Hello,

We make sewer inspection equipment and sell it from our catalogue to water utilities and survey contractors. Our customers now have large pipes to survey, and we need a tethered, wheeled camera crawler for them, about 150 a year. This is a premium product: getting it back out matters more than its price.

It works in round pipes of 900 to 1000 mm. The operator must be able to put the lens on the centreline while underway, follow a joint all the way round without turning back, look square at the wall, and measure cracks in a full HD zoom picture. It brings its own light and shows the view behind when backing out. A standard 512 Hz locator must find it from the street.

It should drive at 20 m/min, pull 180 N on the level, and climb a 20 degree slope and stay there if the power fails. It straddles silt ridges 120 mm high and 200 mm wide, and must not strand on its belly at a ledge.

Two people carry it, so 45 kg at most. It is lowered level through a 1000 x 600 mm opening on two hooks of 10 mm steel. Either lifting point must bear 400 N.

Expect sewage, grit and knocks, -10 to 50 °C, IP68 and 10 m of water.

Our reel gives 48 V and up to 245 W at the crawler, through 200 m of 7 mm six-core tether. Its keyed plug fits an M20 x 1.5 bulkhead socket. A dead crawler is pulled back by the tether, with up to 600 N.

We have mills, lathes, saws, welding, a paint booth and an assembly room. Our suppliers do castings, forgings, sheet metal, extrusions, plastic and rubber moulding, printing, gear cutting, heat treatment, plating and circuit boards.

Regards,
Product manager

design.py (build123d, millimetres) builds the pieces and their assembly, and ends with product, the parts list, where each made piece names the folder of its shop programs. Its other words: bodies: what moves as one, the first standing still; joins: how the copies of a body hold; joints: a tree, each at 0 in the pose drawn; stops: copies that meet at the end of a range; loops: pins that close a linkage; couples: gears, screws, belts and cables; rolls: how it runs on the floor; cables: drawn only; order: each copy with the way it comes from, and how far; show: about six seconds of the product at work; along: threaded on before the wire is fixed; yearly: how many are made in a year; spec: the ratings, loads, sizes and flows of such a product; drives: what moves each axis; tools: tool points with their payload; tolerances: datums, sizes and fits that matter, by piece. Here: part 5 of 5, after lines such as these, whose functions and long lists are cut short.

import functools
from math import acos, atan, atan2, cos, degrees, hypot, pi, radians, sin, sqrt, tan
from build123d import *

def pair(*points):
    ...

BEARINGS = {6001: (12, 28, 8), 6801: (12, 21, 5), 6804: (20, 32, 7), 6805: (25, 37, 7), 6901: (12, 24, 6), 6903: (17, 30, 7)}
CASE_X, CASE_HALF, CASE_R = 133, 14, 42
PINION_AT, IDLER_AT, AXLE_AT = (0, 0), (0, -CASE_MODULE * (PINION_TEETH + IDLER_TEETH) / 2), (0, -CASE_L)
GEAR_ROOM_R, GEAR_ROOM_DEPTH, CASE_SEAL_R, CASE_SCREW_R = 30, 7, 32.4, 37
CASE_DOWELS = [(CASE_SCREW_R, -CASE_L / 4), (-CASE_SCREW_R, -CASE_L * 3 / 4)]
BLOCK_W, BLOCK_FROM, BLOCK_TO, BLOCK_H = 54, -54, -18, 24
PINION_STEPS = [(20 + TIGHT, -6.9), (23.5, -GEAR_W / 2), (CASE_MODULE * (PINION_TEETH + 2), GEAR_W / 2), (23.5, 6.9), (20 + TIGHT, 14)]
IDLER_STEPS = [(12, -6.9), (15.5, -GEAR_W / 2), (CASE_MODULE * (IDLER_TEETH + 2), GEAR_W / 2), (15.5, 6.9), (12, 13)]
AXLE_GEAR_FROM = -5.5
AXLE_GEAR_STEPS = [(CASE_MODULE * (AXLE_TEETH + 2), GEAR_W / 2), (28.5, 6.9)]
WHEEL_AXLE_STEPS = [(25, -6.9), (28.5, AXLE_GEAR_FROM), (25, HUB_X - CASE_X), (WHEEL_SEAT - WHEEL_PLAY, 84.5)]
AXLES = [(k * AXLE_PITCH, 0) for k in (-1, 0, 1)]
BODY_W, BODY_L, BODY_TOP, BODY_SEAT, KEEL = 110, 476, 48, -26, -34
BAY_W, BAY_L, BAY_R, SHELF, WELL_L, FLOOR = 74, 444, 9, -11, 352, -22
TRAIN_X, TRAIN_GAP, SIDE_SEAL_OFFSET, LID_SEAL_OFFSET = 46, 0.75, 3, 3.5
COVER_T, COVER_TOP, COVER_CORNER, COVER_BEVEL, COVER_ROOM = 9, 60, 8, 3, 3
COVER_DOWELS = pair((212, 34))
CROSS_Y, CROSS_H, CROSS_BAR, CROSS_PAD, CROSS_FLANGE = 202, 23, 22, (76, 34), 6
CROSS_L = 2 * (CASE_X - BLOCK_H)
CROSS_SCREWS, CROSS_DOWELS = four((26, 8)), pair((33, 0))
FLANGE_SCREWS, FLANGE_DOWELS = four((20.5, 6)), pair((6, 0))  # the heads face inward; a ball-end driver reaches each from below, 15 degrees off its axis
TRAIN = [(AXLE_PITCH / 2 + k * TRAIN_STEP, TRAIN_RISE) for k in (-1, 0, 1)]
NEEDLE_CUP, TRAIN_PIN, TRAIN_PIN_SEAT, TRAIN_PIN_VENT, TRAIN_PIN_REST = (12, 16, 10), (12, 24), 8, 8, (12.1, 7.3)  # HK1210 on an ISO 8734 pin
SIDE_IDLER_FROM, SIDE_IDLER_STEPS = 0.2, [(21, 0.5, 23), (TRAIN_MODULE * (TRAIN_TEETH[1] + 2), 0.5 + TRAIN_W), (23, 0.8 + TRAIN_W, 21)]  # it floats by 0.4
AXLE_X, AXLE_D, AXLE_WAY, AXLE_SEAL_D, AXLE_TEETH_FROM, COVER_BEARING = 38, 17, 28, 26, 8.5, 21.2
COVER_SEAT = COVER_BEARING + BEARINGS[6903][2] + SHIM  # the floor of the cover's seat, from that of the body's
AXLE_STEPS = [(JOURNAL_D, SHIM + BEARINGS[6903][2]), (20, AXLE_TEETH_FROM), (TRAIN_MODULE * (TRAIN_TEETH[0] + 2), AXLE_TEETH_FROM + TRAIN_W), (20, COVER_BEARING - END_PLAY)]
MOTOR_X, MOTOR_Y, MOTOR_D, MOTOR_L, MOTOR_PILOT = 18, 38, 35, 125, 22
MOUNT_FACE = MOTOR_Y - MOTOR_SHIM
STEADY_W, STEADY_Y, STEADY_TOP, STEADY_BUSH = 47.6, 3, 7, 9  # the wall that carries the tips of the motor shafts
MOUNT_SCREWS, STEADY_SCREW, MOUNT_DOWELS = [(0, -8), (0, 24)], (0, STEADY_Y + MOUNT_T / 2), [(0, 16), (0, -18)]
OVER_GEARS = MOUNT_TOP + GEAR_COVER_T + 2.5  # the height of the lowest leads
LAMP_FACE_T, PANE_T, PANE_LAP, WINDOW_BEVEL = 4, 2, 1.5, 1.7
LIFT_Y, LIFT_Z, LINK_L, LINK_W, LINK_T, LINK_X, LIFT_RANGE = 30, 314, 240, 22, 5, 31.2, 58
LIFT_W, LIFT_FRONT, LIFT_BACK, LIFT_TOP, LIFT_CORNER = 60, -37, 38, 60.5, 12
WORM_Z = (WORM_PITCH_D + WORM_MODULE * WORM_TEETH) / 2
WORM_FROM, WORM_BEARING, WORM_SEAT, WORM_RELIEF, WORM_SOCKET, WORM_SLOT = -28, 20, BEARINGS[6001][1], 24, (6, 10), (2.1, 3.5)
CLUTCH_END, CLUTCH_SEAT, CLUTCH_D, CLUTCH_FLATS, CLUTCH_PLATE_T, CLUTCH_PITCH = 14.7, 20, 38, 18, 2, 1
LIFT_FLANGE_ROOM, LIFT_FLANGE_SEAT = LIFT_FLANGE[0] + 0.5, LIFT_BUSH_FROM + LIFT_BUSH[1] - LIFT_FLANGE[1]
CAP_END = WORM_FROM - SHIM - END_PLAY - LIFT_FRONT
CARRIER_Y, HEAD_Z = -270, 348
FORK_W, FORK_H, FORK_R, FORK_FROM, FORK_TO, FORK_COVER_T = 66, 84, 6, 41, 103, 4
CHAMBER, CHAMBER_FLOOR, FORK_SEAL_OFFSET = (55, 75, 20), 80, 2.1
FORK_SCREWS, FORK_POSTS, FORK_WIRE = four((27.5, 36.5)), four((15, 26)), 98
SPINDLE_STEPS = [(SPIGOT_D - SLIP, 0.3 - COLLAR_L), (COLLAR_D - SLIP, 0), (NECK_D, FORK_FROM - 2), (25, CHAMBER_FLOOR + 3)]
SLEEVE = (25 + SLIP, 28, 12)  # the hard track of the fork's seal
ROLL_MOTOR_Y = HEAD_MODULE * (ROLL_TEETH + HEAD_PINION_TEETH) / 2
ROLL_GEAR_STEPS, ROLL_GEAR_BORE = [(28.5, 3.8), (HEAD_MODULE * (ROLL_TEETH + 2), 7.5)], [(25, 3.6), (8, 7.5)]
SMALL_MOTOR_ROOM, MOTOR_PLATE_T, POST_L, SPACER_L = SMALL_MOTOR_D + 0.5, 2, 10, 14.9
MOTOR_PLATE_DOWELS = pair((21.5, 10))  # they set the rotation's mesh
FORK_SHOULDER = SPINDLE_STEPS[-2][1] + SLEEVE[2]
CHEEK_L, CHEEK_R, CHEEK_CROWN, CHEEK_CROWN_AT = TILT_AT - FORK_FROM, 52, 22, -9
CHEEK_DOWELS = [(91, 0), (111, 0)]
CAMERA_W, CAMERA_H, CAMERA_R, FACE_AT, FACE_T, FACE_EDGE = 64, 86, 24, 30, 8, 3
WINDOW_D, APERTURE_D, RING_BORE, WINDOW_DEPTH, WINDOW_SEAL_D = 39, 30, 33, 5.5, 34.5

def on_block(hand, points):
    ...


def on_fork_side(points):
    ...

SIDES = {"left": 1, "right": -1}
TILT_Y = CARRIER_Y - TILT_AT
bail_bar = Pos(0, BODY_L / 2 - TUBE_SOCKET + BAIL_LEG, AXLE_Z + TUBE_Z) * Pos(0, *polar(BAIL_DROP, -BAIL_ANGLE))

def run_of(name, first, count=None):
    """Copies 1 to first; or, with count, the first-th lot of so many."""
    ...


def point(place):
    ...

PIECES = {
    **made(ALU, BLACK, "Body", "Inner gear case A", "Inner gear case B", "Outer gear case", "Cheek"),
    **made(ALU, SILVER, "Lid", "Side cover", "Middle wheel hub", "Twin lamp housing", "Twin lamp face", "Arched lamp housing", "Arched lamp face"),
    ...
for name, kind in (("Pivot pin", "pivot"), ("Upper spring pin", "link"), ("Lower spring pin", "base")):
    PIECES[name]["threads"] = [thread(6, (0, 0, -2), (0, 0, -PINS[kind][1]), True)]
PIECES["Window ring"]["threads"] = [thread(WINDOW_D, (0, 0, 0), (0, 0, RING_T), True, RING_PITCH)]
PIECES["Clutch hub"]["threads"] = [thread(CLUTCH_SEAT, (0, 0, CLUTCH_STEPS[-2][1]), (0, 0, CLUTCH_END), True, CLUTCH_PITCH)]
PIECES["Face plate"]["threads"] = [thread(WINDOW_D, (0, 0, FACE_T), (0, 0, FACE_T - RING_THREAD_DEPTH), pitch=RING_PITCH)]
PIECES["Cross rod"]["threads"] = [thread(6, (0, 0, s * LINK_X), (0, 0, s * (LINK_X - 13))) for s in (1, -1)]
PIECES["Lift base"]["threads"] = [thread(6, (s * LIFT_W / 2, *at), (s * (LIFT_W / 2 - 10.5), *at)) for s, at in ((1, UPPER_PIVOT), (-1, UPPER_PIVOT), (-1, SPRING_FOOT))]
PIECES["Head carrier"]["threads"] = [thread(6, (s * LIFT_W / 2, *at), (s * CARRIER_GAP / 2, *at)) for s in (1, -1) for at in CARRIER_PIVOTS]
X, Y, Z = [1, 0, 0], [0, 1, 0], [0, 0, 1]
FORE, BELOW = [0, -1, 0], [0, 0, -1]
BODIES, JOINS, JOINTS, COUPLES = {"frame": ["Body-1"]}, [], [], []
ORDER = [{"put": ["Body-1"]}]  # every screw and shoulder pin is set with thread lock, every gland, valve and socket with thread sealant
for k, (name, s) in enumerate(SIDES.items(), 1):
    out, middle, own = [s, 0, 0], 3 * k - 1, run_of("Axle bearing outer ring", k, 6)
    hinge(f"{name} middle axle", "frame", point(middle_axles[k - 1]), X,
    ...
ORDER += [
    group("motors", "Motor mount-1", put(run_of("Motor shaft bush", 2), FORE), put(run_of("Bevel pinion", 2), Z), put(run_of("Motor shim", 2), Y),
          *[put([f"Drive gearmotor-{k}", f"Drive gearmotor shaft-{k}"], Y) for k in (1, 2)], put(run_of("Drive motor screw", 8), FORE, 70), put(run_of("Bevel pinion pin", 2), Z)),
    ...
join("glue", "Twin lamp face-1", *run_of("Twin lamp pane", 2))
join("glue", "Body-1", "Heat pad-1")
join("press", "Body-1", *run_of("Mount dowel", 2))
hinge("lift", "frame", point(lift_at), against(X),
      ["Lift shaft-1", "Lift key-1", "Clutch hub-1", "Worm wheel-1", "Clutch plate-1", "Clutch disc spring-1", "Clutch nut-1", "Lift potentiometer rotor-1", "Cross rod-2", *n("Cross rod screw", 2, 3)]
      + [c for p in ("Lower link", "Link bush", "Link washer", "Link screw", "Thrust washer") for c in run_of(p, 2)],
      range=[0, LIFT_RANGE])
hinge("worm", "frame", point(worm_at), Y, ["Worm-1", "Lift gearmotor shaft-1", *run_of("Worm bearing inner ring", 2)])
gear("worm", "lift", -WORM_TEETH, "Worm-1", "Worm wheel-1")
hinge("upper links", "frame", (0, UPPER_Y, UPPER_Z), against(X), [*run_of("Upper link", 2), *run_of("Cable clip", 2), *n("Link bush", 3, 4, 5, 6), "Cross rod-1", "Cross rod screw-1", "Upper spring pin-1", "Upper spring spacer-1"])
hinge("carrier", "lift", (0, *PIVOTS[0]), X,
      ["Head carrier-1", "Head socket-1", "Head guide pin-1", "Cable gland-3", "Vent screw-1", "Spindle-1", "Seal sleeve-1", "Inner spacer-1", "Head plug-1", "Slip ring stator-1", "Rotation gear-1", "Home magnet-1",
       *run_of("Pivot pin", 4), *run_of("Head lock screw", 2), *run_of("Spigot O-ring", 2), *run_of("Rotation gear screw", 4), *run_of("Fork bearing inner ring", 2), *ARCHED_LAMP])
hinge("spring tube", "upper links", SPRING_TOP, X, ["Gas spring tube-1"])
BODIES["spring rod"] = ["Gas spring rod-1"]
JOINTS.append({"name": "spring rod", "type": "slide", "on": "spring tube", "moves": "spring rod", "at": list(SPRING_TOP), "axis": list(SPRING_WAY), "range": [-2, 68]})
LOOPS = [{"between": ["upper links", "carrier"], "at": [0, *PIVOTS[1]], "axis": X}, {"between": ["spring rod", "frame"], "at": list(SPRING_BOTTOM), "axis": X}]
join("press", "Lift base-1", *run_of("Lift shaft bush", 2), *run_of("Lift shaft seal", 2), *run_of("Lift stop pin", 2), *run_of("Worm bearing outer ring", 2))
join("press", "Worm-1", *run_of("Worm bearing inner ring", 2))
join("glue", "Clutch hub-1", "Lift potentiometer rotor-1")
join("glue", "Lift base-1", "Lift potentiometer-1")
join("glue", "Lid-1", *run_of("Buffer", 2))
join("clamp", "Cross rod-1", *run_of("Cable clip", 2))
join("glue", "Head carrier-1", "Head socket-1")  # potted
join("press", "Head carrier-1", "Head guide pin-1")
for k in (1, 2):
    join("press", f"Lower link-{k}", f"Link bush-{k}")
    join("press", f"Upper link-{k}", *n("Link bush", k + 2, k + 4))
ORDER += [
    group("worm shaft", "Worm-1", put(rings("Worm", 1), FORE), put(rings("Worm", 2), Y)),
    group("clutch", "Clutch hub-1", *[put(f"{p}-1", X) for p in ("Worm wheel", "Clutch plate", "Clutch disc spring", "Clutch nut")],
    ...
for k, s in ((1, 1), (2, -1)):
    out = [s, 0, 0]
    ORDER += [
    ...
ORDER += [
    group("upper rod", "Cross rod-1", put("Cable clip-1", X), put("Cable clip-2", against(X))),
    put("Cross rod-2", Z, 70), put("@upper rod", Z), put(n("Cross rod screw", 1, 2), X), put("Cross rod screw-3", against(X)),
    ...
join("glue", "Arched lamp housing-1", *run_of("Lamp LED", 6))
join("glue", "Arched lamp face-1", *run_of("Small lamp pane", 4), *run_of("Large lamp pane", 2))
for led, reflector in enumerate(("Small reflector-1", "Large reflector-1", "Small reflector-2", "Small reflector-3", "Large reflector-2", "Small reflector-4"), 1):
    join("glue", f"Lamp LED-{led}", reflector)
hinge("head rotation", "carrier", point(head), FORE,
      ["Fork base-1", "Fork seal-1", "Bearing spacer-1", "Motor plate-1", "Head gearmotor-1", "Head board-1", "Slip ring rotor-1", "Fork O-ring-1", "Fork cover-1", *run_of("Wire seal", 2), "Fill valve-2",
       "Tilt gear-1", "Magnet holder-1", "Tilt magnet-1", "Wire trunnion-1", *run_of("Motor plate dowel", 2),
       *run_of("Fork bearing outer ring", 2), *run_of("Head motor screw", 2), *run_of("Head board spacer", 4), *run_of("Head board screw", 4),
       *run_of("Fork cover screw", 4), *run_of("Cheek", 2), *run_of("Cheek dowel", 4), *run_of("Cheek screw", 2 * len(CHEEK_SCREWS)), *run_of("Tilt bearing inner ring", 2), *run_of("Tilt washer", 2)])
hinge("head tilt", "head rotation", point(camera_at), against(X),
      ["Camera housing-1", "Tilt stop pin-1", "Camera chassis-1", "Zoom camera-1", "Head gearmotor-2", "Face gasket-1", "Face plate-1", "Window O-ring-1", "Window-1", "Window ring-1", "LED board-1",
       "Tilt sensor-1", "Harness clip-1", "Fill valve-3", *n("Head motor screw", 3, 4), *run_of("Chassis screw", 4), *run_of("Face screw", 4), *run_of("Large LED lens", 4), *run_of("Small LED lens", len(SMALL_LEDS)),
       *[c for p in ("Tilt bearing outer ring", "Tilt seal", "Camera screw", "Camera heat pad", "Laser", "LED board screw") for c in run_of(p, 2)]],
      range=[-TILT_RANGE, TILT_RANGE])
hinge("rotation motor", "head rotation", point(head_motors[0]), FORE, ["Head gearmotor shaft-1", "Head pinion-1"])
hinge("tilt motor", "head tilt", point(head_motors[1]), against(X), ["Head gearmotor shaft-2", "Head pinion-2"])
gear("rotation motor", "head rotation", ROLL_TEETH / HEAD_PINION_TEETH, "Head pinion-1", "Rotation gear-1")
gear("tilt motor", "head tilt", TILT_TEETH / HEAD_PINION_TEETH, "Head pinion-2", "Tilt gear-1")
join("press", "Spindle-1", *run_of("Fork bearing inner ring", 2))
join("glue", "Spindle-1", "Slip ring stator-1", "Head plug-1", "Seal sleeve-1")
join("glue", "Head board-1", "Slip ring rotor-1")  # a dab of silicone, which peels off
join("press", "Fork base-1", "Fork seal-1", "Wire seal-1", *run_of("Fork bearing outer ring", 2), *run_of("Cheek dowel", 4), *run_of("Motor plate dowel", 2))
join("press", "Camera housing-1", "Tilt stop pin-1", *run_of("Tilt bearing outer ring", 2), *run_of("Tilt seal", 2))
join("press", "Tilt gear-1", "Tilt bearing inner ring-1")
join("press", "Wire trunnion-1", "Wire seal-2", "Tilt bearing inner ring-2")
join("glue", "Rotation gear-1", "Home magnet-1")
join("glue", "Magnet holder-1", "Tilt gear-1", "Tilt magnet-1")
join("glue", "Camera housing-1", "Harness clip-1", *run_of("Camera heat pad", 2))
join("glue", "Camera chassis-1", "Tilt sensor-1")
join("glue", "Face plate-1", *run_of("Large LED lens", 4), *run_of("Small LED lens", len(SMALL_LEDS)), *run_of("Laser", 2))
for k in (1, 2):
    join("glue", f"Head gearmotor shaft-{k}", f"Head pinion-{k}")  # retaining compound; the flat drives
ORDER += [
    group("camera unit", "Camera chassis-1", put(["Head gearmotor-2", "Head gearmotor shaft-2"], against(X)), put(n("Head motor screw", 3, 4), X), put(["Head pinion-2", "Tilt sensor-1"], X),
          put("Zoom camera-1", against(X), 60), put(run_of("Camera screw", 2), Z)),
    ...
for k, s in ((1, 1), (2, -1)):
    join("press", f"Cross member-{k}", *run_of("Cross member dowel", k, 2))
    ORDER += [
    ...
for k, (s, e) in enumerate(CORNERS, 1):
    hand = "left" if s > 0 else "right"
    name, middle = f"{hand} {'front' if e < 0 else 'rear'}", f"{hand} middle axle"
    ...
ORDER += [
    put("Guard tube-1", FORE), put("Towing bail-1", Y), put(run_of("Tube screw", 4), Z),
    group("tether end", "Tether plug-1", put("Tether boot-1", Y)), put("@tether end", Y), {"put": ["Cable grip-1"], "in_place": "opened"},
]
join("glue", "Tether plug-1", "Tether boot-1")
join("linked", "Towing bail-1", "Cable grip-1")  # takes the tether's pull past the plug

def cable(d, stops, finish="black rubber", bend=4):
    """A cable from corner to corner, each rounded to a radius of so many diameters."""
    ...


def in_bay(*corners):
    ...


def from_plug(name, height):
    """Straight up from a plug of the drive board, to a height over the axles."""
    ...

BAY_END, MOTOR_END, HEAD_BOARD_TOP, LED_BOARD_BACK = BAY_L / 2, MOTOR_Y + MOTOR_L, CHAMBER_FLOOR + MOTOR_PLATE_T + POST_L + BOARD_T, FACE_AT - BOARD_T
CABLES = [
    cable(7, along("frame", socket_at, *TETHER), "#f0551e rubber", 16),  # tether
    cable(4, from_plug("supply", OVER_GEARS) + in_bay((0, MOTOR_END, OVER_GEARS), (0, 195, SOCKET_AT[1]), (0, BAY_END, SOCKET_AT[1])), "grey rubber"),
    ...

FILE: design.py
for hand, s in SIDES.items():
    for plug, d, x, z, height in (("motor", 4, MOTOR_X - 2, -3, OVER_GEARS), ("encoder", 2.5, MOTOR_X + 10, 2, 28)):
        CABLES.append(cable(d, from_plug(f"{hand} {plug}", height) + in_bay((s * x, MOTOR_END + 17, height), (s * x, MOTOR_END + 17, z), (s * x, MOTOR_END, z))))

# Dowelled pieces: a point on the face that they seat on, and one in each reamed hole
DOWELLED = {
    **{name: ([0, CASE_R - 1, 0], [(*at, -3) for at in CASE_DOWELS] + [(*at, 3 - BLOCK_H) for at in on_block(hand, FLANGE_DOWELS[:1])])
       for name, hand in (("Inner gear case A", -1), ("Inner gear case B", 1))},
    "Outer gear case": ([0, CASE_R - 1, 0], [(*CASE_DOWELS[0], 3)]),
    "Cross member": ([0, 0, CROSS_H / 2], [(*at, CROSS_H / 2 - 3) for at in CROSS_DOWELS] + [(s * (CROSS_L / 2 - 3), *at) for s in (1, -1) for at in FLANGE_DOWELS]),
    "Body": ([0, CROSS_Y, BODY_SEAT], [(x, e * CROSS_Y, BODY_SEAT + 3) for e in (1, -1) for x, _ in CROSS_DOWELS[:1]] + [(s * (BODY_W / 2 - 3), *at) for s in (1, -1) for at in COVER_DOWELS]
             + [(*at, FLOOR - 3) for at in MOUNT_DOWELS]),
    "Motor mount": ([0, 0, FLOOR], [(*MOUNT_DOWELS[0], FLOOR + 3)]),
    "Motor plate": ([0, -ROLL_MOTOR_Y, 0], [(*MOTOR_PLATE_DOWELS[0], 1), (0, ROLL_MOTOR_Y, 1)]),
    "Side cover": ([0, COVER_TOP - 2, 0], [(*COVER_DOWELS[0], 3)]),
    "Fork base": ([FORK_W / 2, 0, FORK_WIRE], [(s * (FORK_W / 2 - 3), *at) for s in (1, -1) for at in on_fork_side(CHEEK_DOWELS)] + [(*at, CHAMBER_FLOOR - 3) for at in MOTOR_PLATE_DOWELS]),
    "Cheek": ([CHEEK_L - 2, 0, 0], [(*CHEEK_DOWELS[0], 3)]),
}
DOWEL_ZONE = {"Body": 0.05, "Side cover": 0.05, "Cross member": 0.03}  # the long pieces hold less
# Bores that set a gear mesh or line a shaft up: a point on the axis, and the diameter
SEAT_ZONE = 0.05
CASE_BEARINGS = [(PINION_AT, 6804), (IDLER_AT, 6901), (AXLE_AT, 6805)]
CASE_SEATS = [(at, BEARINGS[number][1]) for at, number in CASE_BEARINGS]
SEATS = {
    **{name: [((*at, s * (GEAR_ROOM_DEPTH + 3)), d) for at, d in CASE_SEATS] for name, s in (("Inner gear case A", -1), ("Inner gear case B", -1), ("Outer gear case", 1))},
    "Body": [((s * (AXLE_X + 3), *at), d) for s in (1, -1) for places, d in ((AXLES, BEARINGS[6903][1]), (pair(*TRAIN), TRAIN_PIN[0])) for at in places],
    "Side cover": [((*at, COVER_ROOM + 3), d) for places, d in ((AXLES, BEARINGS[6903][1]), (pair(*TRAIN), TRAIN_PIN_REST[0])) for at in places],
    "Motor mount": [((s * MOTOR_X, y, 0), d) for s in (1, -1) for y, d in ((MOUNT_FACE - 3, MOTOR_PILOT), (STEADY_Y + 3, STEADY_BUSH))],
    "Fork base": [((0, 0, CHAMBER_FLOOR - 3), BEARINGS[6805][1])],
}
TOLERANCES = {name: {"general": "ISO 2768-mK", "datums": [seat],
                     "features": [{"at": list(at), "size": "H7", "position": DOWEL_ZONE.get(name, 0.02)} for at in holes]
                     + [{"at": list(at), "d": d, "size": "H7", "position": SEAT_ZONE} for at, d in SEATS.get(name, [])]}
              for name, (seat, holes) in DOWELLED.items()}


def hold_faces(name, place, *faces, datum=None):
    """Plane faces that set an end play or a mesh, each by a point on it, to plus or minus place."""
    sheet = TOLERANCES.setdefault(name, {"general": "ISO 2768-mK", "datums": [datum], "features": []})
    sheet["features"] += [{"at": list(at), "place": place} for at in faces]


hold_faces("Body", 0.04, (0, 0, FLOOR), *[(s * x, 0, z) for s in (1, -1) for x, z in ((AXLE_X, AXLE_WAY / 2 + 0.5), (TRAIN_X, 25), (BODY_W / 2, BODY_TOP - 2))])
hold_faces("Side cover", 0.04, (0, 25, COVER_ROOM), (0, AXLE_WAY / 2 + 0.5, AXLE_X + COVER_SEAT - BODY_W / 2))
hold_faces("Motor mount", 0.04, (0, MOUNT_FACE, 0))
for name in ("End axle", "Middle axle"):
    hold_faces(name, 0.03, (9, 0, AXLE_STEPS[-1][1]), datum=[9, 0, AXLE_STEPS[0][1]])
hold_faces("Side idler", 0.05, (9.5, 0, SIDE_IDLER_STEPS[-1][1]), datum=[9.5, 0, SIDE_IDLER_FROM])
for name, s in (("Inner gear case A", -1), ("Inner gear case B", -1), ("Outer gear case", 1)):
    hold_faces(name, 0.04, *[(BEARINGS[number][1] / 2 - 1, at[1], s * (GEAR_ROOM_DEPTH + BEARINGS[number][2])) for at, number in CASE_BEARINGS])
for name, r, start, end in (("Case pinion", 10.7, PINION_STEPS[0][1], PINION_STEPS[-2][1]), ("Idler gear", 6.7, IDLER_STEPS[0][1], IDLER_STEPS[-2][1]),
                            ("Wheel axle", 13.2, WHEEL_AXLE_STEPS[0][1], AXLE_GEAR_FROM), ("Axle gear", 13.5, AXLE_GEAR_FROM, AXLE_GEAR_STEPS[-1][1])):
    hold_faces(name, 0.05, (-r, 0, end), datum=[-r, 0, start])
hold_faces("Worm", 0.03, (7, 0, WORM_BEARING), datum=[7, 0, -WORM_BEARING])
hold_faces("Worm cap", 0.03, (13, 0, CAP_END), datum=[18, 0, 0])
hold_faces("Lift base", 0.04, (13, -WORM_FROM, WORM_Z), *[(s * LIFT_FLANGE_SEAT, 10.5, 0) for s in (1, -1)], datum=[0, LIFT_FRONT, 0])
hold_faces("Clutch hub", 0.05, (-8, 0, CLUTCH_END), datum=[-8, 0, -CLUTCH_END])
hold_faces("Fork base", 0.04, (17, 0, FORK_SHOULDER), (0, -ROLL_MOTOR_Y, CHAMBER_FLOOR))
hold_faces("Spindle", 0.05, (10, 0, SPINDLE_STEPS[-1][1]), datum=[18, 0, SPINDLE_STEPS[-2][1]])
hold_faces("Seal sleeve", 0.05, (13.2, 0, SLEEVE[2]), datum=[13.2, 0, 0])
hold_faces("Rotation gear", 0.05, (6, 0, ROLL_GEAR_BORE[0][1]), datum=[13.4, 0, 0])
for name, r in (("Bearing spacer", 17.5), ("Inner spacer", 13.4)):
    hold_faces(name, 0.02, (r, 0, SPACER_L), datum=[r, 0, 0])

product = {
    "name": "Tethered pipe inspection crawler robot",
    "yearly": 150,
    "pieces": PIECES,
    "bodies": BODIES,
    "joins": JOINS,
    "joints": JOINTS,
    "stops": [{"joint": "lift", "at": LIFT_RANGE, "between": [f"Upper link-{k}", f"Lift stop pin-{k}"]} for k in (1, 2)],
    "loops": LOOPS,
    "couples": COUPLES,
    "rolls": {"along": FORE, "wheels": [[f"{hand} {end} wheel", f"Tyre-{k}"] for k, (hand, end) in enumerate([(h, e) for h in SIDES for e in ("front", "rear")], 1)]},
    "drives": [
        *[{"joint": f"{hand} front wheel", "by": [f"Drive gearmotor-{k}", f"Drive gearmotor shaft-{k}"], "rated": 15, "peak": 22, "speed": 171, "brake": True} for k, hand in enumerate(SIDES, 1)],
        {"joint": "lift", "by": ["Lift gearmotor-1", "Lift gearmotor shaft-1"], "rated": 12, "peak": 20, "speed": 9},
        {"joint": "head rotation", "by": ["Head gearmotor-1", "Head gearmotor shaft-1"], "rated": 0.8, "peak": 1.2, "speed": 29},
        {"joint": "head tilt", "by": ["Head gearmotor-2", "Head gearmotor shaft-2"], "rated": 0.4, "peak": 1, "speed": 34},
    ],
    "tools": [{"on": "Window-1", "at": [0, TILT_Y - FACE_AT - FACE_T + WINDOW_DEPTH - PANE_T, HEAD_Z], "payload_kg": 0}],
    "cables": CABLES,
    "tolerances": TOLERANCES,
    "order": ORDER,
    "show": [
        {"light": True, "seconds": 0.3},
        {"move": {"roll": 350}, "seconds": 1.6},
        {"move": {"lift": LIFT_RANGE - 1.5}, "seconds": 1.5},
        {"move": {"head tilt": 80}, "seconds": 0.8},
        {"move": {"head rotation": 360}, "seconds": 2},
        {"move": {"head tilt": -45, "lift": 20}, "seconds": 1},
    ],
    # Body, fork and camera housing are purged and hold dry gas at 0.85 bar, each with its valve and sensor; the arched lamp and the gear cases are closed at room pressure.
    "spec": {"grams": 38000, "volts": 48, "watts": 245, "ip": 68, "celsius": [-10, 50],
             "loads": [*[{"in": room, "bar": 0.85} for room in ("Body-1", "Fork base-1", "Camera housing-1")], {"on": "Towing bail-1", "newtons": 600, "way": Y, "at": point(bail_bar)},
                       *[{"on": grip, "newtons": 400, "way": Z} for grip in run_of("Lowering grip", 2)]]},
}
